Hand-over note after the customer visit

The customer runs reception desks in hotels and office buildings. It owns its machines, and its own technicians mend them on site. It wants a self-driving reception robot that meets visitors, shows information on a 27-inch portrait touch screen, points with two arms, and turns and nods its head. The arms carry nothing.

- **Numbers:** 200 a year, at a works cost of €7,000 or less. All tooling together may cost €60,000.
- **Size:** at most 700 mm wide, for lift doors. At most 570 mm front to back with the arms down, for its parking niches. At most 1,650 mm high. Top of the picture no higher than 1,250 mm, for wheelchair users.
- **Mass:** 70 kg at most; two people load it into a van.
- **Driving:** 1 m/s on level lobby floors, ramps of 1:12, mat edges of 5 mm. It must stop before a stair edge, and stand still on a ramp when switched off.
- **Running:** 8 hours on a charge, at a mean draw of 75 W. The supply is 24 V.
- **Visitors:** they push and pull at it. It should stay up when pushed forward or back at the top of the screen with a fifth of its weight. A tugged arm must not break. An emergency stop must halt all motion while the screen stays on.
- **Service:** screen, battery, boards and drives are changed with hand tools, with the robot standing.

It must take the customer's stock monitor: open frame, 364 x 626 mm, picture 336 x 598 mm, VESA 100 fixing, 6.5 kg, 12 V. It must also meet the existing charging docks: two contacts 40 mm apart, 150 mm above the floor, with an infrared beacon.

We are a small-run metal and plastics shop. Our forming bed takes sheets up to 1,300 x 900 mm, and two fitters do all the assembly.

# The design

## What the lobby asks of it

I plan on 55 kg, so a weight of 540 N. The loads that follow:

- Ramp of 1:12: 540 x 0.083 = 45 N along the slope.
- A push of a fifth of the weight: 108 N at the top of the picture.
- Energy: 75 W x 8 h = 600 Wh.
- Arm: about 1 kg with its centre 0.2 m out. Raised to 69 degrees from plumb it asks 1 x 9.81 x 0.2 x sin 69° = 1.8 N m.

## Choices that set the layout

| Question | Chosen | Weighed | Why it loses |
|---|---|---|---|
| Driven axle | in the middle, castors at the corners | 150 mm forward, castors behind | in a base 570 deep the tail swings 435 mm from the axle, an 870 mm circle; mine needs about 650 over the arms |
| Covers | formed sheet | injection moulding | 16 formed shapes share €60,000, under €3,800 each: enough for a forming plug, not for a mould of this size |
| Cover split | base and torso apart | one cover from skirt to shoulders | about 1,200 tall plus 120 of free sheet at each end is 1,440, and the bed takes 1,300 |
| Shoulder drive | gearmotor, 2:1 gears, slip clutch | gearmotor straight on the arm | 2.2 N m leaves 0.4 for moving the arm, and a tug goes into the gearhead |

Battery, drivers and navigation computer go low in the base. The interaction computer goes behind the screen, so that the screen can sit low: the top of the picture is at 1,125 mm. The head ends at 1,500.

## Keeping two tyres loaded among four castors

Six wheels on a rigid plate would leave the driven pair hanging at the foot of a ramp. Each hub motor therefore sits on a milled link, 94 mm behind its pivot. A long, soft spring acts 139 mm behind it. Its rate is 80,000 x 2⁴ / (8 x 23³ x 11) = 1.2 N/mm, and 55 mm of preload gives 66 N. At the tyre that is 66 x 139/94 = 98 N, plus 28 N of motor: 126 N.

The pivot is 35.5 mm high, so braking and reversing unload the tyre by 0.38 of their force. At a friction of 0.4 both tyres then still hold 2 x 0.4 x 126 / 1.15 = 88 N, against 45 N on the ramp. The motors' rated 3 N m each give 2 x 3/0.07 = 86 N. Their spring-applied brakes give the same and close without power.

Four rollers stand 204 mm from the middle, 3 mm off the floor, and catch a pitch of about 3 degrees. One bent bracket serves both links and all four rollers. A small shock absorber on each link damps its upward swing.

## A frame that carries the screen

Two posts of 25 x 25 x 1.5 steel tube lean back 8 degrees, with a brace at 45 degrees behind each. The braces meet them about 400 mm up. Under the 108 N push each post sees 54 x 725 = 39,000 N mm on a section modulus of about 970 mm³, which is 40 N/mm² against a yield of 235. Strength is ample; the tube is there for stiffness.

A 4 mm plate across the front of the posts takes the monitor on VESA 100. A folded 4 mm aluminium bridge across the top holds shoulders and neck. Shims of 0.5 to 1.5 mm take up the weldment's error.

## Arms that give way, and a head near balance

**Shoulders.** 2.2 N m through 2:1 is rated at 4 N m after losses, against 1.8 needed. The clutch slips at 4.5 N m, about 10 N at the hand. Beyond the range a rubber buffer and then a solid dog stop the arm. The 30 mm gear offset frees the shaft's middle, so the arm's light lead runs through its 6 mm bore.

For a sideways tug I take 100 N at the hand, 0.43 m out: 43 N m. Over bearings 62 mm apart that is about 700 N each, well within a 6001's static rating of about 2,400 N. In the hollow 12 mm shaft it is 43,000/159 = 270 N/mm², so the shaft is hardened and tempered 42CrMo4: its yield of 750 also covers a notch factor of 2.5 where the shaft steps up beside the bearing.

**Head turn.** Starting to 60 degrees/s in 0.2 s asks about 0.1 N m; the servo and its 2:1 gears are rated at 1.4. Two 6805 bearings carry a neck shaft with an 18 mm bore for the leads.

**Head nod.** The axis lies about 60 mm under the centre of a 1.25 kg head: 1.25 x 9.81 x 0.06 x sin 15° = 0.19 N m. The robot's braking adds 1.25 x 86/55 x 0.06 = 0.12, so with the drives cut a free head would tip to its stop. A friction ring between cradle and yoke holds it: two disc springs press on it with about 155 N, which at a friction of 0.35 and a mean radius of 9.4 mm gives 0.5 N m. The servo then has 0.19 + 0.12 + 0.5 = 0.81 N m to move, against 2 rated.

## What each family is made of

| Pieces | Material | Process |
|---|---|---|
| Chassis plate, 6 mm | steel S235 | laser cut, tapped |
| Deck, 6 mm | aluminium 6061-T6 | laser cut, tapped |
| Torso frame | steel S235 | sawn tube and laser-cut plate, welded |
| Shoulder bridge, head cradle | aluminium 5052-H32 | laser cut, bent |
| Swing links, axle clamps | aluminium 6061-T6 | milled |
| Pivot brackets | steel S235 | bent flat bar, reamed in line |
| Base, torso, arm and head covers | ABS | vacuum formed, routed, painted |
| Flat hatches | ABS | laser cut |
| Blocks, laps and saddles behind covers | ABS | filament printed |
| Arm and ear light rings, crown, neck sleeve | PA12 | sintered |
| Visor | smoked acrylic | formed, routed |
| Shoulder gears | brass wheel, C45 pinion | hobbed |

Forming asks for draft, generous corners and no undercut. That is why the torso parts into front, back and side trims, and each arm into two halves. Hidden fixing points are separate blocks, bonded in a jig. Arm shells are the same left and right.

Bought in: hub motors, castors, gearmotors, servos, battery, monitor, computers and sensors.

## Seeing the floor, and stopping

The scanner looks out through a slot 16 mm high between the base covers. Four cliff sensors look through the same slot, 25 degrees down, and the fairing's edge is notched clear of their beams. They meet the floor 240/tan 25° x cos 30° + 55 = 500 mm ahead of the leading castors. On the level the brakes stop the robot in 1² / (2 x 86/55) = 0.32 m. At 30 degrees the sensors would see only 415 mm ahead, which leaves 0.1 s to react at a stair edge.

The stop button's two contacts act on separate switches. Either one cuts all six drives and lets the brakes close, while the computers stay on.

## Leads, assembly and who opens what

Leads leave the two boards on the deck, drop through slots to the base units and rise through the torso. Power plugs differ by voltage and use, so none fits a socket of another voltage or use.

Running gear goes on the chassis first, then the base units, and the deck with its boards and frame. Battery, fairing, bridge, collar and head follow. Back shell, trims and arms come next, then the front shell with the monitor in it. Hatches, band, lid and skirt close the robot.

What fails most comes off first, with the robot standing:

- **Screen:** take off the rear hatch and undo eight screws from behind; the front shell tilts out with the monitor. Head and arms stay on.
- **Battery:** take off the rear cover (six screws), lay the dock block aside on its leads, take off the gate (two screws) and slide the battery out backward.
- **Boards and fuses:** under a lid with four screws.
- **Shoulder and neck drives:** behind a hatch under the hump.

## Check against the brief

| Target | Verdict |
|---|---|
| 700 wide | met: about 616 over the arms |
| 570 deep, arms down | met as drawn: 516 over the charging contacts; to be checked with the rollers moved out: 2 x 270 = 540 leaves only 15 at each end for cover, touch strip and contacts |
| 1,650 high; picture top at 1,250 | met: about 1,500; 1,125 |
| 70 kg | met on the estimate of 55 kg; to be weighed |
| 1 m/s on the level | met: 820 degrees/s on a 140 mm tyre |
| Ramp of 1:12, driving and parked | met: 86 N against 45 N |
| Mat edge of 5 mm | to be tested: an estimated 86 N, all of the rated drive |
| Stop before stairs | to be tested on the level: with the sensors at 25 degrees braking takes 0.32 m of the 0.5 m seen, which leaves about 0.18 s for sensor, controller and brakes to react; to be tested down a ramp too, where braking from 0.6 m/s takes 0.24 m |
| 8 hours | met with a new battery: 24 x 30 = 720 Wh, 9.6 h; it must be changed once ageing takes it below 600 Wh |
| Push of a fifth of the weight | missed: 14 to 16% |
| Tugged arm | met by calculation for shaft and bearings; clutch, dog and bonded arm shells to be tested |
| Emergency stop, screen stays on | missed in part: all drives are cut, the screen stays on and the friction ring holds the head with 0.5 N m against 0.31, but the arms have no brake, so a raised arm can sink to hanging; the shoulder motors need spring-applied brakes, for which room has to be found |
| Service standing | missed for the hub motors: the skirt comes off downward, so the robot must be raised for them; skirt and chassis must open sideways at each wheel, the plate's stiffness to be worked out again; met for screen, battery and boards; changing a shoulder motor or the turn servo through their hatch, and the nod servo with helmet and head shells off, is to be tested |
| Monitor and dock | met for VESA 100 and for contacts 40 apart at 150; the front shell also needs eight M4 threads in the monitor's sides, which the buyer has to confirm; a receiver for the beacon is in the rear cover, but the beacon's signal has to be asked for and homing tried at a dock |
| €7,000 | not costed; served by formed covers, printed blocks, shared arm shells and bought drives; the shoulder brakes, the touch strip and the rollers' own brackets add to it |
| Tooling of €60,000 | not costed; served by forming plugs in place of moulds |
| Forming bed; two fitters for 200 a year | met for the bed: the tallest shell is about 950, so 1,190 of 1,300 with free sheet; the fitting hours aren't shown and have to be worked out |

**The push.** With its centre of mass about 440 mm up and 25 mm of shift as it leans onto the rollers, it goes over at 540 x (204 - 25) / 1,125 = 86 N. If the castors on that side point outward, it turns about them first, 184 mm out, and goes over at 540 x (184 - 21) / 1,125 = 78 N. Ballast doesn't cure this: even with all the mass at floor level the limit is 204/1,125 = 18%. A fifth needs rollers about 250 mm out and, with 65 mm rollers, a base about 600 deep, which the niche forbids. So they must be 40 mm ones on longer brackets of their own, reaching 250 + 20 = 270 of the 285 mm allowed; chassis, covers and cliff sensors move out with them, and the push and mat edges have to be tested. Sideways at the shoulder I estimate 80 to 95 N.

**Ramps.** Going down, only 86 - 45 = 41 N is left to slow it, so the controller must slow it to 0.6 m/s before each way down on its map. From there it stops in 0.6² / (2 x 41/55) = 0.24 m; from 1 m/s it would take 0.67 m, more than the cliff sensors see.

**Edges.** A 10 mm sill asks more than the rated drive and is to be tested. The motors' peak of 8 N m is there for it, but in reverse the tyres grip only to 88 N, hardly more than the mat edge asks: stronger wheel springs have to be worked out first. The skirt is rigid and is no bumper. Stopping at a touch is missed: it must get a touch strip that cuts the drives, whose travel, lead and room beside the charging contacts have to be worked out. Near people the controller must slow the robot, how far to be tested.

**For the buyer.** The model that follows doesn't have the changes for tipping, collisions, sinking arms and the way to the hub motors yet. We can't release it until they are in and tested, and the stop before stairs is tested too. The other open tests, both costings and the sum of the fitting hours must be done by then as well, and we need your word on the monitor's side threads and the beacon's signal.

design.py (build123d, millimetres) builds the pieces and their assembly, and ends with product, the parts list, where each made piece names the folder of its shop programs. Its other words: bodies: what moves as one, the first standing still; joins: how the copies of a body hold; joints: a tree, each at 0 in the pose drawn; stops: copies that meet at the end of a range; couples: gears, screws, belts and cables; followers: pushed along until they touch; rolls: how it runs on the floor; springs: their two ends; cables: drawn only; order: each copy with the way it comes from, and how far; show: about six seconds of the product at work; along: threaded on before the wire is fixed; yearly: how many are made in a year; spec: the ratings, loads, sizes and flows of such a product; drives: what moves each axis; tools: tool points with their payload. Part 1 of 5:

FILE: design.py
"""Lobby reception robot: a driving base, a leaning torso with a 27-inch screen, two swinging arms, a head that turns and nods."""
import math
from functools import cache

from build123d import *


# ---- Skin. A row of a sculpted body: z, half width, front y, back y, y of the widest line, fullness in front, fullness behind.
WALL = 3  # formed ABS covers
THIN = 2.5  # formed trims, collar, arm halves, head shells and helmet
BOND, TAPE = 0.15, 0.2  # glue line, mounting tape
WASHER_T = 0.8  # 1 mm rubber, squeezed under the screws of the formed covers
SEAM = 0.5
SKIRT_Z, SKIRT_TOP, BAND_Z, BAND_TOP, FAIRING_Z = 28, 92, 93, 209, 225
SKIRT = [(10, 243, -236, 236, 0, 3.1, 3.1), (45, 254, -247, 247, 0, 3.1, 3.1), (75, 260, -253, 253, 0, 3.1, 3.1), (110, 263, -256, 256, 0, 3.1, 3.1)]
BAND = [(75, 264, -257, 257, 0, 3.1, 3.1), (150, 260, -253, 253, 0, 3.1, 3.1), (225, 255, -247, 247, 0, 3.1, 3.1)]
FAIRING = [(205, 257, -249, 249, 0, 3.1, 3.1), (260, 254, -243, 238, -8, 3.1, 3), (305, 249, -223, 212, -24, 3.7, 2.9),
           (338, 243, -189, 184, -40, 4.6, 2.8), (362, 237, -154, 160, -44, 5, 2.8), (403, 226, -112, 112, -40, 4.5, 2.8),
           (441, 211, -78, 58, -34, 3.8, 3), (463, 191, -59, 12, -32, 3.8, 3.4), (471, 166, -48, -16, -32, 3.8, 3.8)]
LID_FRAME = Location((0, 101, 412), (-38, 0, 0))  # the lid in the fairing's rear slope, over the boards and fuses
LID, LID_GAP, LID_LEDGE, LID_LEDGE_DEPTH = (320, 168, 20), 0.7, (212, 42, 4), 22
PROBE_Z, PROBE_D, PROBE_PITCH = 153, 10, 18
PROBE_BEARINGS = (-141, -120, -100, -80, -60, -39)
REAR_PROBE_BEARINGS, RECEIVER_RISE = (65, 115), 30  # rear probes, and the receiver for the dock's beacon
BAND_SEAM_Y, SEAM_SCREW_BEARING, TAIL_SCREW_BEARING, BAND_LAP = 112, 28, 77, (236, 56)  # the band parts behind the wheels, over two laps (inner x, length)

# The torso is drawn in its own frame: origin in the middle of the screen, y inward, z up along the screen.
LEAN = 8
TORSO = Location((0, -102, 831), (-LEAN, 0, 0))
TORSO_HALF, TORSO_DRAFT, TORSO_EDGE = 196, 1.5, 9
BACK_Y, HUMP_Y = 145, 276
TOP_SEAM_Y, TOP_Z = 214, 432
CHEST = [(0, 362, 95), (TOP_SEAM_Y - 50, TOP_Z - 2, 200)]
NAPE = (HUMP_Y, TOP_Z - 3, 60)
FRONT_PROFILE = [(0, -540), *CHEST, (TOP_SEAM_Y + 25, TOP_Z + 1), (TOP_SEAM_Y + 25, -540)]
HUMP_Z, WAIST_Z = 285, 90
BACK_PROFILE = [(-34, -566), (-34, TOP_Z + 12), NAPE, (HUMP_Y, HUMP_Z, 70), (BACK_Y, WAIST_Z, 300), (BACK_Y, -385, 20)]
TORSO_TOP = [(0, 280), *CHEST, (TOP_SEAM_Y, TOP_Z), NAPE, (HUMP_Y, 280)]
BACK_PARTING = [(20, -900), (20, -520, 10), (WALL + SEAM, -487, 10), (WALL + SEAM, -428, 10), (41, -400, 10), (41, 60, 300), (TOP_SEAM_Y, 290, 40), (TOP_SEAM_Y, 900)]
FRONT_FOOT, FRONT_TILT = -506, 25  # the front shell tilts out about its foot in the fairing
# The collar stands in a notch, so that the front shell comes off past it: half widths below and on top, floor y, corner, height of the draft
COLLAR_NOTCH = (116.3, 114.8, 39.4, 6.5, 45)
TONGUE, TONGUE_X, TONGUE_W = [(188, 421), (TOP_SEAM_Y + 7, 421), (TOP_SEAM_Y + 7, TOP_Z - 5.4), (188, TOP_Z + 4)], 168, 20
POST_NOTCH = [(-180, -560, 12), (180, -560, 12), (180, -412, 12), (-180, -412, 12)]  # inside the fairing
HATCH, HATCH_OPENING, HATCH_Z, HATCH_PITCH = (284, 290), (232, 250), -165, (256, 220)
DRIVE_HATCH, DRIVE_OPENING, DRIVE_HATCH_PITCH, HATCH_LEDGE = (356, 120), (312, 80), (334, 80), (18, 100, 8)  # in the slope under the hump
DRIVE_HATCH_FRAME = Location((0, HUMP_Y, HUMP_Z), (-90 - math.degrees(math.atan2(HUMP_Y - BACK_Y, HUMP_Z - WAIST_Z)), 0, 0)) * Pos(0, 82.5, 0)
FAN_AT, FAN_PITCH, SPEAKER_AT, SPEAKER_PITCH = (0, -90), 50, (78, -90), 70
STOP_Z, STOP_HOLE, STOP_TRAVEL = 338, 22.5, 4  # IEC 60947-5-1 panel hole
RELEASE_AT, PANEL_HOLE, PANEL_PART_L, ACCESS_HOLE = (140, STOP_Z), 19.5, 26, 10  # the brakes' release button, and the screwdriver's ways through the back
SCREEN_W, SCREEN_H, BEZEL, BEZEL_DEPTH, BEZEL_SLOPE = 336, 598, 13, 3, 18
DEPTH_WINDOW, DEPTH_Z = (130, 31), -340
MIC_Z = 342
MIC_SLOT = [(-53, MIC_Z - 4, 4), (53, MIC_Z - 4, 4), (60, MIC_Z + 4, 1.6), (-60, MIC_Z + 4, 1.6)]
TRIM_H, TRIM_EDGE, TRIM_DRAFT = 21, 15, 8
TRIM = [(2, -430, 19), (2, 360, 93), (TOP_SEAM_Y - 50, 428, 198), (HUMP_Y - 6, 426, 58), (HUMP_Y - 6, 268, 50), (125, 220, 120), (48, 40, 500), (48, -430, 19)]
LIGHT_Y, LIGHT_W = 25, 13  # the side light's straight foot; it widens toward the shoulder
SIDE_LIGHT = [(LIGHT_Y - LIGHT_W / 2, -386, 6.3), (LIGHT_Y + LIGHT_W / 2, -386, 6.3), (LIGHT_Y + LIGHT_W / 2, 44, 514), (115, 243, 6.5), (90, 252, 8), (LIGHT_Y - LIGHT_W / 2, 75, 620)]
SIDE_LEDS, SIDE_LED_PLUGS = [(LIGHT_Y, -374), (LIGHT_Y, 59, 560), (97, 235)], [(LIGHT_Y, -365), (93, 225)]
LED_T, LED_W = 1.5, 4
BOSS_R, BOSS_TOP_R, BOSS_X, BOSS_HOLE, BOSS_SCREW_R = 71, 62, 234, 44, 46
TRIM_GAP, DIFFUSER_T, DIFFUSER_X = 0.4, 2, TRIM_H - 0.8  # the diffuser lies in a routed rebate
TRIM_SCREW_AT = (135, DEPTH_Z)

# Arm: origin on the shoulder axis, y outward, z up along the arm.
SHOULDER_Y, SHOULDER_Z, ARM_X, ARM_REST = 95, 1132, 238, 9
ARM = [(-433, 2, 10, 12, 11, 2, 2), (-432, 7, 7, 15, 11, 2, 2), (-427, 14, 3, 20, 11.5, 2, 2), (-415, 22, 2, 25, 13.5, 2.1, 2.1), (-385, 31, 3, 34, 18, 2.4, 2.2),
       (-310, 46, 10, 52, 27, 2.6, 2.3), (-200, 59, 15, 66, 33, 2.8, 2.4), (-110, 64, 10, 68, 32, 3, 2.4), (-50, 66, 2, 66, 29, 3.6, 2.4),
       (0, 64, 0, 62, 25, 4, 2.4), (35, 54, 0, 55, 21, 3.8, 2.4), (58, 37, 1, 45, 19, 3, 2.3), (68, 20, 6, 33, 18, 2.3, 2.1), (71, 10, 12, 25, 18, 2, 2), (72, 2, 17, 19, 18, 2, 2)]
ARM_PARTING = [(-5, -520), (32, -170), (3, 160)]  # an arc through these (y, z)
ARM_LIGHT = [(-14, -282, 14), (14, -282, 14), (43, -70, 500), (36, 36, 34), (-36, 36, 34), (-43, -70, 500)]
RING_W, RING_LAP = 9, 4
ARM_LED_PLUG = (29.5, 56, -90)

# Head: origin on the nod axis.
NECK_Y, NOD_Z = 95, 1345
HEAD = [(-86, 8, -7, 7, 0, 2, 2), (-82, 40, -36, 36, 0, 2.1, 2.1), (-67, 78, -70, 70, 0, 2.4, 2.4), (-38, 113, -102, 102, 0, 2.7, 2.7),
        (-4, 132, -118, 118, 0, 2.9, 2.9), (30, 137, -123, 123, 0, 2.9, 2.9), (60, 132, -120, 120, 0, 2.9, 2.9), (100, 114, -106, 106, 0, 2.9, 2.9)]
HELMET = [(15, 152, -143, 155, 0, 3.1, 3), (55, 144, -137, 145, 0, 3.1, 3), (86, 132, -127, 131, 0, 3.1, 3), (117, 109, -106, 108, 0, 3, 2.9),
          (141, 72, -70, 70, 0, 2.7, 2.6), (151, 32, -31, 31, 0, 2.2, 2.2), (153, 8, -8, 8, 0, 2, 2)]
BRIM = [(-258, 164), (-60, 29, 150), (40, 29, 200), (258, 114)]
HEAD_TOP, HEAD_DRAFT, NECK_OPENING = 92, 2.5, (82, 126, 40)
VISOR = [(-107, -25, 22), (107, -25, 22), (123, 48, 20), (98, 81, 10), (-98, 81, 10), (-123, 48, 20)]
VISOR_T, VISOR_LAP = 2, 4
EYE_X, EYE_Y, EYE_Z, EYE_SPLAY, EYE_D, PUPIL_D, EYE_T = 43, -119.5, 30, 7, 44, 29, 5
MOUTH, MOUTH_Y, MOUTH_Z, MOUTH_RAKE = (16, 9, 4.4), -115, 4, 13
EAR = [(-29, -38, 22), (29, -38, 22), (41, 36, 14), (-41, 36, 14)]
EAR_RING_W = 8
EAR_PLUG_X, EAR_PLUG_AT, EAR_PLUG_HOLE = 122, (-33.4, 14), 5
CROWN = [(0, -92, 170), (72, -76, 40), (82, 92, 55), (-82, 92, 55), (-72, -76, 40)]
COLLAR_W, COLLAR_DRAFT, COLLAR_EDGE, WELL_R = 230, 3, 6, 54
COLLAR = [(-12, 1160), (-8, 1230, 8), (62, 1253, 120), (172, 1253, 30), (196, 1160)]
NECKLINE, NECKLINE_Z, NECKLINE_RISE = [(-100, 22), (0, 0, 60), (100, 22), (100, 40), (-100, 40)], 1230, 7  # the V in front of the well
FACE_CAMERA_Z, FACE_CAMERA_D = 1216, 9

CLEAR = {3: 3.4, 4: 4.5, 5: 5.5, 6: 6.6, 8: 9}  # ISO 273 clearance holes
CHASSIS, CHASSIS_Z, CHASSIS_T = (504, 470, 150), 86, 6
FLOOR_Z = CHASSIS_Z + CHASSIS_T
CHASSIS_WINDOWS = [(96, 40, 10, (134, 115)), (50, 40, 10, (82, -128)), (50, 36, 10, (118, -58)), (70, 22, 8, (0, 210))]
TRACK, TYRE_D, TYRE_W, AXLE_D, AXLE_FLAT = 424, 140, 45, 16, 6.5  # 5.5-inch hub motors, as far out as the skirt allows: they take a push from the side
AXLE_Z = TYRE_D / 2
ROLLER_D, ROLLER_W, ROLLER_LIFT, ROLLER_X, ROLLER_Y = 65, 25, 3, 66, 204  # anti-tip rollers: they land at 3 degrees of pitch, and take a sill before the castors do
LINK_X, LINK_W, LINK_TOP, LINK_BOTTOM, LINK_TAIL = TRACK / 2 - 50, 29, AXLE_Z - AXLE_FLAT, 25, 36
PIVOT_Y, PIVOT_Z, PIVOT_D, PIVOT_L, BUSH_D, BRACKET_T, BRACKET_PITCH = -94, ROLLER_D / 2 + ROLLER_LIFT, 10, 40, 12, 4, 20  # one bracket serves links and rollers
SPRING_Y, SPRING_D, SPRING_WIRE, SPRING_COILS, SPRING_FREE, SPRING_SEAT = 45, 25, 2, 11, 103, 2
SPRING_FITTED = CHASSIS_Z - LINK_TAIL - SPRING_SEAT
LINK = [(PIVOT_Y - 12, LINK_BOTTOM, 10), (SPRING_Y + 15, LINK_BOTTOM, 3), (SPRING_Y + 15, LINK_TAIL, 1), (24.5, LINK_TAIL, 7.5), (24.5, LINK_TOP, 2),
        (PIVOT_Y + 34, LINK_TOP, 10), (PIVOT_Y - 12, PIVOT_Z + 8, 10)]
CLAMP_L, CLAMP_H, CLAMP_GAP, CLAMP_PITCH = 44, 25, 0.5, (16, 30)
LIMITER_L, GUIDE_L, SWING = 70, 39, (-5.4, 4.3)
DAMPER_Y, DAMPER_D, DAMPER_Z, DAMPER_L, DAMPER_CAP, DAMPER_TRAVEL = -42, 12, 73, 50, 5, (-5.5, 4.5)  # M12 x 1 shock absorber, on the link's back
CASTOR_PITCH, CASTOR_HOLES, CASTOR_D, CASTOR_TRAIL, CASTOR_T, CASTOR_OPENING = (292, 336), 42, 63, 16, 3, 100  # as far out as they can swivel in the skirt
# The cliff sensors look out and down through the scanner slot. They see the floor 500 ahead of the leading castors, and 105 outside the tyres.
CLIFF, CLIFF_PITCH, CLIFF_SPLAY, CLIFF_DIP, CLIFF_RISE = (12, 16, 30), (164, 414), 30, 25, 4
CLIFF_HOLES, CLIFF_PLUGS, CLIFF_NOTCH = [(0, -12), (0, -26)], [(0, -4), (0, 4)], (16, 60, 3, (0, 16))
CLIFF_BRACKET_T, CLIFF_BRACKET_Y, CLIFF_FEET = 2, (-29, -4), [(19, -22.5), (19, -10.5)]
BATTERY, BATTERY_Y, BATTERY_PAD, BATTERY_ROOM = (180, 230, 102), 48, 7, 2  # pads of 10 mm foam on top and at both ends; felt at each side
BATTERY_FRONT, BATTERY_BACK, BATTERY_TOP = BATTERY_Y - BATTERY[1] / 2, BATTERY_Y + BATTERY[1] / 2, FLOOR_Z + BATTERY[2]
STRAP_T, STRAP_W, STRAP_FLANGE, STRAP_SCREW_X = 2, 36, 116, 107
STRAP_X = BATTERY[0] / 2 + BATTERY_ROOM + STRAP_T / 2
GATE_T, GATE_W, GATE_H, GATE_HOLES, BATTERY_STOP_L = 3, 90, 34, [(17, -22), (17, 22)], 28
DECK, DECK_Z, DECK_T = (476, 460, 150), 230, 6
DECK_TOP = DECK_Z + DECK_T
PILLAR_D, PILLAR_AT = 20, [(80, -85), (112, 200), (172, 72)]  # the last pair stands under the frame's braces
BAND_POST_D, BAND_SPIGOT_D, BAND_POST_PITCH, BAND_OPENING, BAND_EDGE, SKIRT_EDGE = 18, 10, (410, 250), (443, 456, 160), 6, 9
LINER_Z, LINER_T = BAND_TOP + 0.7, 2
CABLE_SLOT, CABLE_SLOT_AT = (80, 30, 15), {"front": (0, -85), "rear": (0, 188), "left": (135, 160), "right": (-135, 160)}
LIDAR_Y, LIDAR_Z, LIDAR_PITCH, LIDAR_FEET, LIDAR_T = -185, 186, 56, (156, 40), 3
DRIVER, DRIVER_AT = (64, 80, 30), (140, -152)
NAVIGATOR, NAVIGATOR_AT = (84, 80, 40), (148, 130)
CONVERTER, CONVERTER_AT = (74, 74, 32), (-148, 130)
LUG, LUG_T = 7, 3  # the fixing lugs of the boxed units
POWER_BOARD, POWER_BOARD_AT, MAIN_FUSE_AT = (130, 140), (-76, 45), (42, 39)
CONTROL_BOARD, CONTROL_BOARD_AT = (110, 90), (86, 65)
BOARD_T, BOARD_INSET, BOARD_LIFT = 1.6, 5, 10
DOCK_Z, DOCK_Y, DOCK_HOLE, CONTACT_X, SWITCH_X, SWITCH_Y = 150, 257, 25, 20, 58, 245  # the contacts stand out, switch and socket lie sunk
DOCK_BACK, DOCK_SCREW_AT, DOCK_SCREW_Y, SKIRT_DROP = 240, (30, FLOOR_Z + 22), 248, CHASSIS_Z - SKIRT_Z - WALL
GATE_L = DOCK_BACK - BATTERY_BACK - BATTERY_PAD
DOCK_PLAY, CONTACT_D, CONTACT_FLATS, CONTACT_SUNK, CONTACT_SHANK, CONTACT_STUD = 0.8, 20, 17, 2, 10, 12
CONTACT_SHOULDER, CONTACT_WASHER_T, TERMINAL_T, TERMINAL_L, SPRING_WASHER_T = DOCK_BACK - 0.2, 1.2, 0.8, 17, 1.2

# ---- Frame and what it carries, in the torso's frame
TUBE, TUBE_WALL, TUBE_R, POST_X, POST_TOP = 25, 1.5, 3, 159, 352
RAIL_Y, RAIL_T, RAIL_W = 52, 4, 325
POST_Y, RAIL_FRONT = RAIL_Y + TUBE / 2, RAIL_Y - RAIL_T
FOOT_Y, FOOT_T, FOOT_PITCH = -100, 6, (244, 90)
FOOT_END = [(106, -112, 12), (106, -160, 10), (142, -160, 10), (180, -140, 10), (192, -90, 10), (192, -38, 8), (106, -38, 8), (106, -58, 10)]
FOOT_TOP = DECK_TOP + FOOT_T
POST_BOTTOM = (FOOT_TOP - TORSO.position.Z + POST_Y * math.sin(math.radians(LEAN))) / math.cos(math.radians(LEAN))
BRACE_Y, BRACE_ANGLE, BRACE_VENT, BRACE_PAD = 38, 45, 4, (44, 72, 6, (165, 50))  # from the deck to the back of each post, at this angle to it
BRACE_TILT = BRACE_ANGLE - LEAN
BRACE_L = ((TORSO.inverse() * Pos(0, BRACE_Y, FOOT_TOP)).position.Y - POST_Y - TUBE / 2) / math.sin(math.radians(BRACE_ANGLE))
BRIDGE_BOLT_Z, POST_SLEEVE = (250, 310), (10, CLEAR[6], TUBE)
FAIRING_SCREWS, FAIRING_LUG, FAIRING_HEEL, FAIRING_REST_Y = [(182, -72), (182, -52)], 24, 174, 212
DISPLAY, VESA = (364, 626), 100  # VESA 100, M4
GASKET_T, GASKET_SQUEEZE = 1.5, 0.5
DISPLAY_Y = BEZEL_DEPTH + WALL + GASKET_T - GASKET_SQUEEZE
BEZEL_RAIL_T, BEZEL_RAIL_L, BEZEL_RAIL_Y, BEZEL_SCREWS = 6, 592, 34, [(25, z) for z in (-255, -85, 85, 255)]  # the display's side fixings, M4
CABLE_CLAMPS = [(106, -315), (106, -152)]
COMPUTER, COMPUTER_AT = (170, 110, 36), (0, -215)
PLATE_WINDOWS = [(76, 68, 15, (0, 0)), (78, 68, 15, (101, 0)), (280, 66, 15, (0, -103)), (280, 92, 15, COMPUTER_AT), (96, 28, 10, (66, -288)), (40, 50, 10, (0, -326))]
BLOCK_X, MIC_SCREW_Z, CAMERA_PITCH, CAMERA_LEAD = 72, 335, 45, (37, DEPTH_Z + 23)
CAMERA_TILT, CAMERA_DEPTH, CAMERA_BRACKET_T, CAMERA_BRACKET_AT = LEAN + 20, 25, 2, (18, -367)  # the depth camera sees the floor from 0.3 m ahead of the base
CAMERA_FRAME = Location((0, 10.5, DEPTH_Z + 2), (90 + CAMERA_TILT, 0, 0)) * Pos(0, 0, -CAMERA_DEPTH)
STAY_D, STAY_AT, HATCH_STANDOFF, MIC_Y, MIC_LEAD_X = 10, (105, 358), BACK_Y - WALL - RAIL_Y, 22, -38

# ---- Shoulders: z along the axis from the robot's middle, y up
BRIDGE_T, BRIDGE_Z, BRIDGE_SHIM_T = 4, 1185, 1
SADDLE_X, SADDLE_W, SADDLE_SCREW_Y, SADDLE_FLOOR = 128, 36, (60, 135), 6
CHEEK_IN = POST_X + TUBE / 2 + BRIDGE_SHIM_T
CHEEK_OUT = CHEEK_IN + BRIDGE_T
CHEEK = [(34, BRIDGE_Z + 5), (34, 1164, 6), (-10, 1146, 10), (-22, 1052, 10), (24, 1052, 20), (152, 1100, 20), (152, BRIDGE_Z + 5)]
B6001, B6805 = (12, 17.1, 28, 8), (25, 28.8, 37, 7)  # ISO 15 bearings: bore, inner ring, outside, width
SEAT_FIT, SLIDING_SEAT_FIT = 0.02, -0.02  # N7 and H7: the seats are so much under the bearings
HOUSING_IN, HOUSING_OUT, HOUSING_D, HOUSING_PILOT, HOUSING_FLANGE, HOUSING_FLANGE_T = 173, 243, 40, 34, 74, 8
DOG_FLAT, DOG_END = 8.5, 253.5  # the housing's dog meets one of the shaft's two flats, 45 degrees each side of the middle of the range
STUD_R, STUD_ANGLES, MOTOR_STANDOFF = 31, (64, 135), 35
MOTOR_PLATE_T, MOTOR_PILOT, MOTOR_PCD, MOTOR_SHAFT = 3, 22, 28, 8  # 36 mm planetary gearhead
MOTOR_FACE = CHEEK_IN - MOTOR_STANDOFF - MOTOR_PLATE_T
MODULE, PINION_TEETH, WHEEL_TEETH, BACKLASH, GEAR_W = 1, 20, 40, 0.08, 8
GEAR_CENTRES, GEAR_RATIO = MODULE * (PINION_TEETH + WHEEL_TEETH) / 2, WHEEL_TEETH / PINION_TEETH
SHIM_T, CLUTCH_T, CLUTCH_D, LINING_T, DISC_SPRING_T = 2, 3, 32, 1, 1.3
STOP_PLATE_AT = HOUSING_IN - SHIM_T - CLUTCH_T
WHEEL_AT = STOP_PLATE_AT - LINING_T - GEAR_W
CLUTCH_AT = WHEEL_AT - LINING_T - CLUTCH_T
PINION_AT, PINION_HUB, PINION_HUB_D, PINION_SCREW = 143, 14.5, 16, 6
PINION_BORE_L, JOURNAL_D, JOURNAL_PLAY, JOURNAL_END = 17, 6, 0.02, CHEEK_OUT + HOUSING_FLANGE_T  # the pinion's outer end runs in a bush in the housing's flange
PINION_AXIS = [(0, -GEAR_CENTRES)]
SHAFT_END, SHAFT_THREAD, SHAFT_FACE, SHAFT_BORE, SHAFT_FLAT, SHAFT_FLANGE, SHAFT_PCD = 141, (146, 154), 266, 6, 4.8, 34, 25
FLAT_END, LUG_END, KEY_PLAY = HOUSING_IN - 1, DOG_END + 1, 0.03
MAGNET_L = SHAFT_THREAD[0] - SHAFT_END
ENCODER_HOLES = [(-14, 5), (14, 5)]
SPINE_Y, SPINE_T, ARM_BLOCK_Z, ARM_BLOCK_X, ARM_HOLE = SHAFT_FACE - ARM_X, 6, (-48, -252), 9, 46
BOSS_STANDOFF = BOSS_X - THIN - CHEEK_OUT
ARM_RANGE = (-15, 60)
ARM_MIDDLE = sum(ARM_RANGE) / 2

NECK_TOP, NECK_D, NECK_PILOT, NECK_PCD = 1235, 64, 44, 54
NECK_BOTTOM = BRIDGE_Z - 3.5
NECK_WHEEL_Z, NECK_HUB, NECK_HUB_D, NECK_PIN, NECK_BORE, NECK_HEAD, NECK_HEAD_PCD = 1157, 12, 35, 6, 18, 42, 31
NECK_SEAT, NECK_JOURNAL = B6805[0] + 0.01, B6805[0] - 0.01  # k5 under the upper bearing, g6 below it
NECK_WHEEL_BORE, NECK_PIN_Z, NECK_PIN_L = NECK_JOURNAL + 0.03, NECK_WHEEL_Z + NECK_HUB / 2, 35
NECK_GUARD, NECK_GUARD_ANGLE, NECK_GUARD_T = [(21, 90.5, 50), (35, 83.5, 10), (39.5, 77.3, 3), (45, 76, 0)], 66, 2  # (x, radius about the nod axis, blend)
SPLINE, SPLINE_AT = (25, 5.9, 5.4), 8.5  # 25T servo spline: teeth, outside, root
NECK_STOPS = [(32, -17), (-32, -17)]
SERVO_HOLES, SERVO_STANDOFF, SERVO_TAB = [(x, y) for x in (-14.5, 34.5) for y in (-5, 5)], 22, 2.5  # standard 40 x 20 servo case
YOKE_Z, YOKE_T, YOKE_LEGS, SLEEVE_SCREW_Y = 1287, 3, (-42.3, 27.5), 28
CRADLE_T, CRADLE_X, CRADLE_TOP, HORN_PCD = 3, 45, 60, 14
NOD_STOP_Z, NOD_WINDOW = 40, (30, 13, 4)  # the cradle's window meets the buffer before the head's shells meet the neck sleeve
HEAD_DECK_T, HEAD_DECK_PITCH, SHELL_SCREW_PITCH, SHELL_BLOCK_H = 4, (56, 36), (212, 50), 16
HEAD_DECK_TOP = CRADLE_TOP + HEAD_DECK_T
HELMET_POST_PITCH, HELMET_POST_L, HELMET_BLOCK_W = (72, 64), 70, 20
NECK_BUFFER_L, NOD_BUFFER_L, NOD_PIVOT_L, NOD_PIVOT_HOLE = 21, 6, 6, 5.1
TURN_RANGE, NOD_RANGE = (-45, 45), (-15, 15)

# ---- Middle lines (x, z) of the bent pieces
BRACKET_X, BRACKET_W, BRACKET_EYE = (PIVOT_L - BRACKET_T) / 2, 32, 11
BRACKET_SECTION = [(-BRACKET_X, PIVOT_Z - BRACKET_EYE), (-BRACKET_X, CHASSIS_Z - BRACKET_T / 2), (BRACKET_X, CHASSIS_Z - BRACKET_T / 2), (BRACKET_X, PIVOT_Z - BRACKET_EYE)]
YOKE_BASE = YOKE_Z - NOD_Z
YOKE_SECTION = [(YOKE_LEGS[0], NOD_STOP_Z + 10), *((x, YOKE_BASE + YOKE_T / 2) for x in YOKE_LEGS), (YOKE_LEGS[1], 22)]
GATE_SECTION = [(GATE_T / 2, GATE_H), (GATE_T / 2, GATE_T / 2), (GATE_L - GATE_T / 2, GATE_T / 2), (GATE_L - GATE_T / 2, GATE_H)]
BATTERY_STOP_SECTION = [*GATE_SECTION[:2], (BATTERY_STOP_L, GATE_T / 2)]
CLIFF_LEG = (CLIFF[0] + CLIFF_BRACKET_T) / 2
CLIFF_SECTION = [(CLIFF_LEG, 23), (CLIFF_LEG, CLIFF_BRACKET_T / 2), (26, CLIFF_BRACKET_T / 2)]
CAMERA_TIP, CAMERA_LEG = (CAMERA_FRAME * Pos(0, 7, -CAMERA_BRACKET_T / 2)).position, RAIL_FRONT - CAMERA_BRACKET_T / 2
CAMERA_SECTION = [(CAMERA_LEG, CAMERA_BRACKET_AT[1] - 8), (CAMERA_LEG, CAMERA_TIP.Z - (CAMERA_LEG - CAMERA_TIP.Y) / math.tan(math.radians(CAMERA_TILT))), (CAMERA_TIP.Y, CAMERA_TIP.Z)]
STRAP_SECTION, LIDAR_SECTION, BRIDGE_SECTION, CRADLE_SECTION = ([(-x, z) for x, z in half[::-1]] + half for half in (
    [(STRAP_X, BATTERY_TOP + BATTERY_PAD + STRAP_T / 2), (STRAP_X, FLOOR_Z + STRAP_T / 2), (STRAP_FLANGE, FLOOR_Z + STRAP_T / 2)],
    [(44, LIDAR_Z - LIDAR_T / 2), (62, FLOOR_Z + LIDAR_T / 2), (88, FLOOR_Z + LIDAR_T / 2)],
    [(CHEEK_IN + BRIDGE_T / 2, BRIDGE_Z - BRIDGE_T / 2), (CHEEK_IN + BRIDGE_T / 2, CHEEK[3][1])],
    [(CRADLE_X + CRADLE_T / 2, CRADLE_TOP - CRADLE_T / 2), (CRADLE_X + CRADLE_T / 2, -16)]))

# ---- Plugs on the bought units, as (x, y) on each
PLUG_H = 8
SOCKETS = {"Battery": [(-20, 55), (12, 55)], "Display": [(60, -100), (35, -100)], "Wheel driver": [(-18, 31), (0, 31), (18, 31)],
           "Navigation computer": [(-28, -31), (-10, -31), (-28, 31), (-10, 31)], "Converter": [(20, 28), (2, 28)],
           "Computer": [(-60, 45), (60, 45), (-35, 45), (45, 45), (0, 45), (-18, -45), (-60, -45), (-37, -45)]}

POWER_PLUGS = {"battery": (44, 58), "charger": (21, 62), "dock": (4, 61), "switch": (-22, 58), "converter": (-47, 58), "stop": (58, 11), "link": (58, -19),
               "left wheel": (38, -59), "left shoulder": (22, -60), "right wheel": (0, -59), "right shoulder": (-16, -60), "head": (-34, -60),
               "left brake": (-58, -21), "right brake": (-58, -12), "release": (-58, 2)}
CONTROL_PLUGS = {"supply": (-38, 37), "navigator": (-24, 37), "battery": (-8, 38), "host": (6, 38), "probes": (22, 38), "link": (29.5, 29.5), "rear sensors": (48, 24),
                 "display": (-40, -36), "computer": (-29, -36), "cliff sensors": (-14, -37), "right light": (0, -37), "left light": (10, -37), "fan": (20, -37),
                 "right shoulder": (35, -37), "left shoulder": (48, -26), "right wheel": (48, -8), "left wheel": (48, 8)}
SWITCH_PEGS, HEAD_PEGS, OUTPUT_PEGS = (4, 10.73, 1.85), (1.02, 4.5, -2.44), (1.27, 4.5, 1.96)  # the Molex sockets' two pegs: hole, x, y
MOTOR_PLUGS, MOTOR_L = [(-7, -6), (7, -6), (0, 8)], 82
HEAD_PLUGS = (6, 16)  # eye and ear, on each side of the head light controller

# ======== Drawing aids
ADD, CUT, KEEP = Mode.ADD, Mode.SUBTRACT, Mode.INTERSECT
FAR = 700


def tan(degrees):
    return math.tan(math.radians(degrees))


def polar(radius, count, start=0):
    return [(radius * math.cos(a), radius * math.sin(a)) for a in (math.radians(start + 360 * k / count) for k in range(count))]


def grid(dx, dy, at=(0, 0)):
    return [(at[0] + i * dx / 2, at[1] + j * dy / 2) for j in (-1, 1) for i in (-1, 1)]


def both(*points):
    return [(side * x, *rest) for x, *rest in points for side in (1, -1)]


def path(corners, closed=False):
    """Lines and tangent arcs through corners (a, b, radius)."""
    points, runs = [Vector(c[0], c[1]) for c in corners], []
    for k, (p, corner) in enumerate(zip(points, corners)):
        if len(corner) < 3 or not corner[2]:
            runs.append([p])
            continue
        a, b = (points[k - 1] - p).normalized(), (points[(k + 1) % len(points)] - p).normalized()
        half, r = math.acos(a.dot(b)) / 2, corner[2]
        runs.append([p + a * (r / math.tan(half)), p + (a + b).normalized() * (r / math.sin(half) - r), p + b * (r / math.tan(half))])
    edges = []
    for k, run in enumerate(runs):
        if len(run) == 3:
            edges.append(Edge.make_three_point_arc(*run))
        after = runs[(k + 1) % len(runs)][0]
        if (closed or k < len(runs) - 1) and (after - run[-1]).length > 1e-6:
            edges.append(Edge.make_line(run[-1], after))
    return Wire(edges)


def outline(corners, inset=0):
    """The sketch inside corners (a, b, radius), drawn in by inset."""
    points, moved = [Vector(c[0], c[1]) for c in corners], []
    hand = math.copysign(1, sum(a.cross(b).Z for a, b in zip(points, points[1:] + points[:1])))
    for k, (p, corner) in enumerate(zip(points, corners)):
        a, b = (p - points[k - 1]).normalized(), (points[(k + 1) % len(points)] - p).normalized()
        q = p + Vector(-a.Y - b.Y, a.X + b.X) * (hand * inset / (1 + a.dot(b)))
        r = corner[2] if len(corner) > 2 else 0
        moved.append((q.X, q.Y, r and max(r - inset * hand * math.copysign(1, a.cross(b).Z), 0)))
    return Face(path(moved, closed=True))


def panel(w, h, r=0, at=(0, 0)):
    """Corners of a rounded rectangle."""
    return [(at[0] + i * w / 2, at[1] + j * h / 2, r) for i, j in ((-1, -1), (1, -1), (1, 1), (-1, 1))]


def circle(d, at=(0, 0)):
    return Face(Wire.make_circle(d / 2, Plane((*at, 0))))


def prism(sketch, axis, a, b):
    """A sketch drawn out from a to b: along x it lies in (y, z), along y in (x, z), along z in (x, y)."""
    plane, way = {"x": (Plane.YZ, Vector(1, 0, 0)), "y": (Plane.XZ, Vector(0, 1, 0)), "z": (Plane.XY, Vector(0, 0, 1))}[axis]
    return Solid.extrude(Pos(way * a) * (plane * sketch), way * (b - a))


def pad(corners, axis, a, b, mode=ADD, inset=0):
    """Feature: an extruded outline."""
    add(prism(outline(corners, inset), axis, a, b), mode=mode)


def bosses(d, axis, a, b, at=((0, 0),), mode=ADD):
    """Feature: a pattern of round bosses."""
    add([prism(circle(d, p), axis, a, b) for p in at], mode=mode)


def holes(d, axis, a, b, at=((0, 0),)):
    """Feature: a pattern of holes."""
    bosses(d, axis, a, b, at, CUT)


def windows(sizes, t):
    """Feature: rounded windows (width, height, radius, middle) through a plate, and their mirror images."""
    for w, h, r, (x, y) in sizes:
        for at in sorted({(x, y), (-x, y)}):
            pad(panel(w, h, r, at), "z", 0, t, CUT)


def turned(corners, mode=ADD):
    """Feature: a profile of (radius, z) revolved about z."""
    revolve(Plane.XZ * outline(corners), Axis.Z, mode=mode)


def even(rows, between=3):
    """More rows, on smooth curves through the given ones."""
    steps = [math.hypot(b[0] - a[0], max(abs(v - u) for u, v in zip(a[1:4], b[1:4]))) for a, b in zip(rows, rows[1:])]
    rates = [[(v - u) / h for u, v in zip(a, b)] for a, b, h in zip(rows, rows[1:], steps)]
    slopes = [rates[0], *([(p * j + q * h) / (h + j) for p, q in zip(a, b)] for a, b, h, j in zip(rates, rates[1:], steps, steps[1:])), rates[-1]]
    out = []
    for k, h in enumerate(steps):
        for t in (i / between for i in range(between)):
            out.append([(1 + 2 * t) * (1 - t) ** 2 * a + t * (1 - t) ** 2 * h * p + t * t * (3 - 2 * t) * b + t * t * (t - 1) * h * q
                        for a, b, p, q in zip(rows[k], rows[k + 1], slopes[k], slopes[k + 1])])
    return [*out, rows[-1]]


def on_row(row, degrees):
    """The point of a row's outline at that bearing from +x."""
    z, half, front, back, mid, full_front, full_back = row
    c, s = math.cos(math.radians(degrees)), math.sin(math.radians(degrees))
    depth, full = (back - mid, full_back) if s > 0 else (mid - front, full_front)
    r = (abs(c) ** full + abs(s) ** full) ** (-1 / full)
    return Vector(half * r * c, mid + depth * r * s, z)


@cache
def lofted(rows, inset, seam, taper, count=32):
    net = [[on_row(row, seam + 360 * j / count) for j in range(count)] for row in even(rows)]
    net = [[Vector(p.X * (1 - taper * p.Y), p.Y, p.Z) for p in ring] for ring in net]
    rings = []
    for i, ring in enumerate(net):
        under, over = net[max(i - 1, 0)], net[min(i + 1, len(net) - 1)]
        points = [p - (ring[(j + 1) % count] - ring[j - 1]).cross(over[j] - under[j]).normalized() * inset for j, p in enumerate(ring)]
        if i in (0, len(net) - 1):
            level = sum(p.Z for p in points) / count
            points = [Vector(p.X, p.Y, level) for p in points]
        rings.append(Wire([Edge.make_spline(points, periodic=True, parameters=list(range(count + 1)))]))
    return Solid.make_loft(rings)


def body(rows, inset=0, seam=90, taper=0):
    """The smooth solid through rows, or the one that lies inset under its surface. taper narrows it along y."""
    return lofted(tuple(rows), inset, seam, taper)


def oval(row, inset=0):
    """The sketch inside one row."""
    z, half, front, back, *rest = row
    points = [on_row((0, half - inset, front + inset, back - inset, *rest), 90 + 360 * j / 32) for j in range(32)]
    return Face(Wire([Edge.make_spline(points, periodic=True, parameters=list(range(33)))]))


def folded_strip(section, t, y0, y1):
    """Feature: sheet of thickness t along a middle line, bent with an inside radius of t."""
    points, sides = [Vector(*p) for p in section], {1: [], -1: []}
    ways = [(b - a).normalized() for a, b in zip(points, points[1:])]
    for p, a, b in zip(points, ways[:1] + ways, ways + ways[-1:]):
        turn = a.cross(b).Z
        for side, corners in sides.items():
            q = p + Vector(-a.Y - b.Y, a.X + b.X) * (side * t / 2 / (1 + a.dot(b)))
            corners.append((q.X, q.Y, 0 if abs(turn) < 1e-9 else t if turn * side > 0 else 2 * t))
    pad(sides[1] + sides[-1][::-1], "y", y0, y1)


def hexagon(across):
    return polar(across / math.sqrt(3), 6)


def gear_sketch(teeth):
    """Involute teeth of 20 degrees; one of them lies on +x."""
    pitch = MODULE * teeth / 2
    base, tip, root = pitch * math.cos(math.radians(20)), pitch + MODULE, pitch - 1.25 * MODULE

    def flank_point(r, middle, side):
        pressure = math.acos(min(base / r, 1))
        angle = middle + side * ((math.pi * MODULE / 2 - BACKLASH) / (2 * pitch) + tan(20) - math.radians(20) - math.tan(pressure) + pressure)
        return Vector(r * math.cos(angle), r * math.sin(angle))

    edges, step, start = [], 2 * math.pi / teeth, base if base > root + 0.2 else root
    for middle in (k * step for k in range(teeth)):
        for side in (-1, 1):
            edges.append(Edge.make_three_point_arc(*(flank_point(r, middle, side) for r in (start, pitch, tip))))
            if start > root:
                edges.append(Edge.make_line(flank_point(root, middle, side), flank_point(start, middle, side)))
        edges.append(Edge.make_line(flank_point(tip, middle, -1), flank_point(tip, middle, 1)))
        edges.append(Edge.make_line(flank_point(root, middle, 1), flank_point(root, middle + step, -1)))
    return Face(Wire(edges))


def spline_corners(play=0):
    teeth, outside, root = SPLINE
    return [p for pair in zip(polar((outside - play) / 2, teeth), polar((root - play) / 2, teeth, 180 / teeth)) for p in pair]


def torso_plan(y0, y1, r=0):
    """Corners of the torso's drafted width between two depths."""
    a, b = (TORSO_HALF - y * tan(TORSO_DRAFT) for y in (y0, y1))
    return [(-a, y0, r), (a, y0, r), (b, y1, r), (-b, y1, r)]


def sideways(side, y, z):
    """A frame on the robot's middle plane with z outward on that side, and y up."""
    return Plane((0, y, z), (0, side, 0), (side, 0, 0)).location


def lugs(size, at=(0, 0)):
    return [(at[0], at[1] + side * (size[1] / 2 + LUG)) for side in (-1, 1)]


def board_holes(size, at=(0, 0)):
    return grid(size[0] - 2 * BOARD_INSET, size[1] - 2 * BOARD_INSET, at)


# ---- Hole patterns and openings that two pieces share
ALL = panel(2 * FAR, 2 * FAR)
CASTORS = grid(*CASTOR_PITCH)
CASTOR_SCREWS = [p for at in CASTORS for p in grid(CASTOR_HOLES, CASTOR_HOLES, at)]
ROLLERS = [(ROLLER_X, -ROLLER_Y), (ROLLER_X, ROLLER_Y)]
BRACKETS, BRACKET_SCREWS = [(LINK_X, PIVOT_Y), *ROLLERS], [(0, side * BRACKET_PITCH / 2) for side in (-1, 1)]
GATES = [Pos(0, y + side * BATTERY_PAD, FLOOR_Z) * Rot(0, 0, 90 * side) for side, y in ((-1, BATTERY_FRONT), (1, BATTERY_BACK))]
CLIFFS = [Pos(x, y, DECK_TOP) * Rot(0, 0, -math.copysign(CLIFF_SPLAY if y > 0 else 180 - CLIFF_SPLAY, x)) for x, y in grid(*CLIFF_PITCH)]
CLIFF_AIM = Location((0, 0, CLIFF_RISE), (-90 - CLIFF_DIP, 0, 0))
GATE_SCREWS, CLIFF_SCREWS = ([tuple((frame * Pos(*p)).position)[:2] for frame in frames for p in spots] for frames, spots in ((GATES, GATE_HOLES), (CLIFFS, CLIFF_FEET)))
STRAP_SCREWS, DOCK_SCREWS = both((STRAP_SCREW_X, BATTERY_Y)), both(DOCK_SCREW_AT)
GATE_TAPS = [(x, z - FLOOR_Z) for x, z in DOCK_SCREWS]
PILLARS, BAND_POSTS, FOOT_BOLTS = both(*PILLAR_AT), grid(*BAND_POST_PITCH), grid(*FOOT_PITCH, (0, FOOT_Y))
LIDAR_SCREWS, LIDAR_FOOT_SCREWS = grid(LIDAR_PITCH, LIDAR_PITCH, (0, LIDAR_Y)), grid(*LIDAR_FEET, (0, LIDAR_Y))
UNIT_SCREWS = [*both(*lugs(DRIVER, DRIVER_AT)), *lugs(NAVIGATOR, NAVIGATOR_AT), *lugs(CONVERTER, CONVERTER_AT)]
BOARD_SCREWS = board_holes(POWER_BOARD, POWER_BOARD_AT) + board_holes(CONTROL_BOARD, CONTROL_BOARD_AT)
CABLE_SLOTS = [panel(*CABLE_SLOT, at) for at in CABLE_SLOT_AT.values()]
WELL_IN, WELL_STEP, WELL_OUT, WELL_END, WELL_NOSE = LINK_X - 37, LINK_X + 31, (TRACK + TYRE_W) / 2 + 4.5, TYRE_D / 2 + 6, PIVOT_Y - 19
WHEEL_WELL = [(WELL_IN, WELL_NOSE, 10), (WELL_STEP, WELL_NOSE, 10), (WELL_STEP, -WELL_END, 10), (WELL_OUT, -WELL_END, 10), (WELL_OUT, WELL_END, 10), (WELL_IN, WELL_END, 10)]
ROLLER_WELL = [(-17, -35), (15, -35), (31, -9), (31, 9), (15, 35), (-17, 35), (-37, 9), (-37, -9)]
WHEEL_WELLS = [[(side * x, y, r) for x, y, r in well[::side]] for side in (1, -1) for well in (WHEEL_WELL, *([(x + a, y + b, 8) for a, b in ROLLER_WELL] for x, y in ROLLERS))]
DOCK_PORTS = both((CONTACT_X, DOCK_Z), (SWITCH_X, DOCK_Z))
DAMPERS = both((LINK_X, DAMPER_Y))
CHASSIS_TAPS = {5: CASTOR_SCREWS + GATE_SCREWS + STRAP_SCREWS + both(*((x, y + b) for x, y in BRACKETS for _, b in BRACKET_SCREWS)), 4: LIDAR_FOOT_SCREWS + UNIT_SCREWS, DAMPER_D: DAMPERS}
DECK_TAPS = {3: BOARD_SCREWS, 4: CLIFF_SCREWS}
HATCH_SCREWS, DRIVE_HATCH_SCREWS = grid(*HATCH_PITCH, (0, HATCH_Z)), sorted(grid(*DRIVE_HATCH_PITCH), reverse=True)
FAN_SCREWS = grid(FAN_PITCH, FAN_PITCH, FAN_AT)
DRIVE_WINDOW = panel(*DRIVE_OPENING, 12, (0, DRIVE_HATCH_FRAME.position.Z))
SPEAKER_SCREWS = grid(2 * SPEAKER_AT[0], SPEAKER_PITCH, (0, SPEAKER_AT[1]))
EQUIPMENT_TAPS = HATCH_SCREWS + lugs(COMPUTER, COMPUTER_AT) + both(CAMERA_BRACKET_AT)
FRONT_SCREWS, TRIM_SCREWS = both((BLOCK_X, DEPTH_Z), (BLOCK_X, MIC_SCREW_Z)), both(TRIM_SCREW_AT)
ACCESS_HOLES = FRONT_SCREWS + TRIM_SCREWS + grid(VESA, VESA)[2:]
FRONT_WINDOWS = {"screen": panel(SCREEN_W + 1, SCREEN_H + 1, 7.5), "depth camera": panel(*DEPTH_WINDOW, 15, (0, DEPTH_Z)), "microphones": MIC_SLOT}
STUDS = both(*((STUD_R * math.sin(math.radians(a)), STUD_R * math.cos(math.radians(a))) for a in STUD_ANGLES))
MOTOR_SCREWS = [(x, y - GEAR_CENTRES) for x, y in polar(MOTOR_PCD / 2, 4, 45)]
BRIDGE_BOLTS = [tuple((TORSO * Pos(0, POST_Y, z)).position)[1:] for z in BRIDGE_BOLT_Z]
BOSS_SCREWS = [(SHOULDER_Y + side * BOSS_SCREW_R, SHOULDER_Z) for side in (-1, 1)]
NECK_SCREWS, COLLAR_SCREWS, YOKE_SCREWS = polar(NECK_PCD / 2, 4, 45), polar(NECK_PCD / 2, 4), polar(NECK_HEAD_PCD / 2, 4, 45)
SADDLE_SCREWS = both(*((SADDLE_X, y) for y in SADDLE_SCREW_Y))
BRIDGE_TAPS = {3: [(x, NECK_Y + GEAR_CENTRES + y) for x, y in SERVO_HOLES], 4: [(x, NECK_Y + y) for x, y in NECK_STOPS] + SADDLE_SCREWS}
SLEEVE_SCREWS = [(0, -SLEEVE_SCREW_Y), (0, SLEEVE_SCREW_Y)]
SPINE_SCREWS, ARM_BLOCK_SCREWS = polar(SHAFT_PCD / 2, 4, 45), both(*((ARM_BLOCK_X, z) for z in ARM_BLOCK_Z))
SPINE_HOLES = polar(SHAFT_PCD / 2, 4, ARM_REST + ARM_MIDDLE)
TRIM_FRAMES = [TORSO * Location((side * (TORSO_HALF + TRIM_GAP), 0, 0), (0, 0, side * TORSO_DRAFT)) for side in (1, -1)]
TRIM_HOLES = [(d, tuple((TRIM_FRAMES[0].inverse() * Pos(BOSS_X - THIN / 2, *at)).position)[1:])
              for d, at in [(BOSS_HOLE, (SHOULDER_Y, SHOULDER_Z)), *((5, at) for at in BOSS_SCREWS)]]


def probe_frame(bearing):
    """On the sensor band, z outward and y up."""
    row = (PROBE_Z, *BAND[1][1:])
    along = (on_row(row, bearing + 1) - on_row(row, bearing - 1)).normalized()
    return Plane(on_row(row, bearing), along, along.cross(on_row(BAND[2], bearing) - on_row(BAND[0], bearing))).location


def skin_frame(rows, level, bearing):
    """On a sculpted body's skin, z outward."""
    under, row, over = even(rows)[level - 1:level + 2]
    along = (on_row(row, bearing + 1) - on_row(row, bearing - 1)).normalized()
    return Plane(on_row(row, bearing), along, along.cross(on_row(over, bearing) - on_row(under, bearing))).location


LID_SCREWS = [skin_frame(FAIRING, level, 90 + turn) for level in (19, 12) for turn in (-22.5, 22.5)]
SEAM_SCREWS = [skin_frame(BAND, level, bearing) for bearing in (SEAM_SCREW_BEARING, 180 - SEAM_SCREW_BEARING) for level in (2, 4)]
TAIL_SCREWS = [skin_frame(BAND, 2, bearing) for bearing in (TAIL_SCREW_BEARING, 180 - TAIL_SCREW_BEARING)]
PROBE_FRAMES, REAR_PROBE_FRAMES = ([probe_frame(bearing) for bearing in bearings] for bearings in (PROBE_BEARINGS, REAR_PROBE_BEARINGS))
RECEIVER_FRAME = probe_frame(90) * Pos(0, RECEIVER_RISE, 0)
DOCK_HOLE_FRAMES = [Pos(x, 0, z - PROBE_Z) * probe_frame(90) for x, z in DOCK_PORTS]
CAPSULES = [(0, -PROBE_PITCH / 2), (0, PROBE_PITCH / 2)]
COLLAR_RAKE = (COLLAR[1][0] - COLLAR[0][0]) / (COLLAR[1][1] - COLLAR[0][1])
FACE_CAMERA = Plane((0, COLLAR[0][0] + (FACE_CAMERA_Z - COLLAR[0][1]) * COLLAR_RAKE, FACE_CAMERA_Z), (1, 0, 0), (0, -1, COLLAR_RAKE)).location


# ======== Covers of the base
def skirt_body(inset=0):
    with BuildPart() as part:
        add(body(SKIRT, inset))
        pad(ALL, "z", 0, SKIRT_Z + inset, CUT)
        fillet(part.faces().sort_by(Axis.Z)[0].edges(), SKIRT_EDGE - inset)
    return part.part


def make_skirt():
    with BuildPart() as part:
        add(skirt_body())
        pad(ALL, "z", SKIRT_TOP, FAR, CUT)
        add(skirt_body(WALL), mode=CUT)
        holes(CASTOR_OPENING, "z", 0, SKIRT_Z + 2 * WALL, CASTORS)
        for well in WHEEL_WELLS:
            pad(well, "z", 0, SKIRT_Z + 2 * WALL, CUT)
        holes(6, "z", 0, SKIRT_Z + 2 * WALL, BAND_POSTS)
    return part.part


def band_body(inset=0, side=-1):
    with BuildPart() as part:
        add(body(BAND, inset, 180 + 90 * side))
        pad(ALL, "z", BAND_TOP - inset, FAR, CUT)
        fillet(part.faces().sort_by(Axis.Z)[-1].edges(), BAND_EDGE - inset)
    return part.part


def band_wall(side):
    """Features: the band ahead of (-1) or behind (1) its seam. Its flange slides between the posts' shoulders and the liner, up to their spigots."""
    add(band_body(0, side))
    pad(ALL, "z", 0, BAND_Z, CUT)
    add(band_body(WALL, side), mode=CUT)
    pad(panel(*BAND_OPENING), "z", BAND_TOP - 2 * WALL, FAR, CUT)
    pad(ALL, "y", BAND_SEAM_Y + side * SEAM / 2, side * FAR, KEEP)

def make_sensor_band():
    """Comes off forward, for the wheel drivers and the scanner."""
    with BuildPart() as part:
        band_wall(-1)
        add([frame * prism(circle(PROBE_D, at), "z", -8, 3) for frame in PROBE_FRAMES for at in CAPSULES], mode=CUT)
    return part.part


def make_rear_band_cover():
    """Comes off backward, for the battery, the navigation computer and the converter"""
    with BuildPart() as part:
        band_wall(1)
        add([frame * prism(circle(PROBE_D, at), "z", -8, 3) for frame in REAR_PROBE_FRAMES for at in CAPSULES], mode=CUT)
        add(RECEIVER_FRAME * prism(circle(PROBE_D), "z", -8, 3), mode=CUT)
        add([frame * prism(circle(5), "z", -6, 3) for frame in SEAM_SCREWS + TAIL_SCREWS], mode=CUT)
        add([frame * prism(circle(DOCK_HOLE), "z", -8, 3) for frame in DOCK_HOLE_FRAMES], mode=CUT)
    return part.part


def make_band_lap(side=1):
    """Bonded into an end of the sensor band; the rear cover is screwed to it"""
    x, length = BAND_LAP
    with BuildPart() as part:
        pad(panel(40, length, 0, (x + 20, BAND_SEAM_Y)), "z", BAND_Z + 17, BAND_TOP - 19)
        add(body(BAND, WALL + BOND), mode=KEEP)
        add([frame * prism(circle(5), "z", -30, 0) for frame in SEAM_SCREWS[:2]], mode=CUT)
        if side < 0:
            mirror(about=Plane.YZ, mode=Mode.REPLACE)
    return part.part


def make_slot_liner():
    """The black floor of the scanner slot."""
    with BuildPart() as part:
        extrude(oval(BAND[2], 3), LINER_T, dir=(0, 0, 1))
        holes(66, "z", 0, LINER_T, [(0, LIDAR_Y)])
        holes(PILLAR_D + 2, "z", 0, LINER_T, PILLARS)
        holes(6, "z", 0, LINER_T, BAND_POSTS)
        for slot in CABLE_SLOTS:
            pad(slot, "z", 0, LINER_T, CUT)
    return part.part


def torso_socket():
    """The sketch of the fairing's opening, in the torso's frame."""
    return outline(torso_plan(0, BACK_Y, 3.5), -1.8)


def make_fairing():
    with BuildPart() as part:
        add(body(FAIRING))
        pad(ALL, "z", 0, FAIRING_Z, CUT)
        add(body(FAIRING, WALL), mode=CUT)
        add(TORSO * prism(torso_socket(), "z", -560, 0), mode=CUT)
        add(LID_FRAME * prism(outline(panel(*LID)), "z", -45, 20), mode=CUT)
        add([frame * CLIFF_AIM * prism(outline(panel(16, 12, 3)), "z", 25, 70) for frame in CLIFFS], mode=CUT)  # clear of the cliff sensors' beams
    return part.part


def lid_body(inset=0):
    """The fairing's solid in the lid's frame."""
    return LID_FRAME.inverse() * body(FAIRING, inset, 270)


def make_board_lid():
    """Flush lid over the boards, their fuses and their plugs"""
    with BuildPart() as part:
        pad(panel(*LID), "z", -45, 20, inset=LID_GAP)
        add(lid_body(), mode=KEEP)
        add(lid_body(WALL), mode=CUT)
        add([LID_FRAME.inverse() * frame * prism(circle(5), "z", -6, 3) for frame in LID_SCREWS], mode=CUT)
    return part.part


def make_lid_ledge(k):
    """Bonded under the upper (0) or lower (1) edge of the fairing's opening; the lid is screwed to it"""
    with BuildPart() as part:
        pad(panel(*LID_LEDGE, (0, (k - 0.5) * (LID[1] - 2))), "z", -LID_LEDGE_DEPTH, 20)
        add(lid_body(WALL + BOND), mode=KEEP)
        add([LID_FRAME.inverse() * frame * prism(circle(5), "z", -30, 0) for frame in LID_SCREWS[2 * k:2 * k + 2]], mode=CUT)
    return part.part
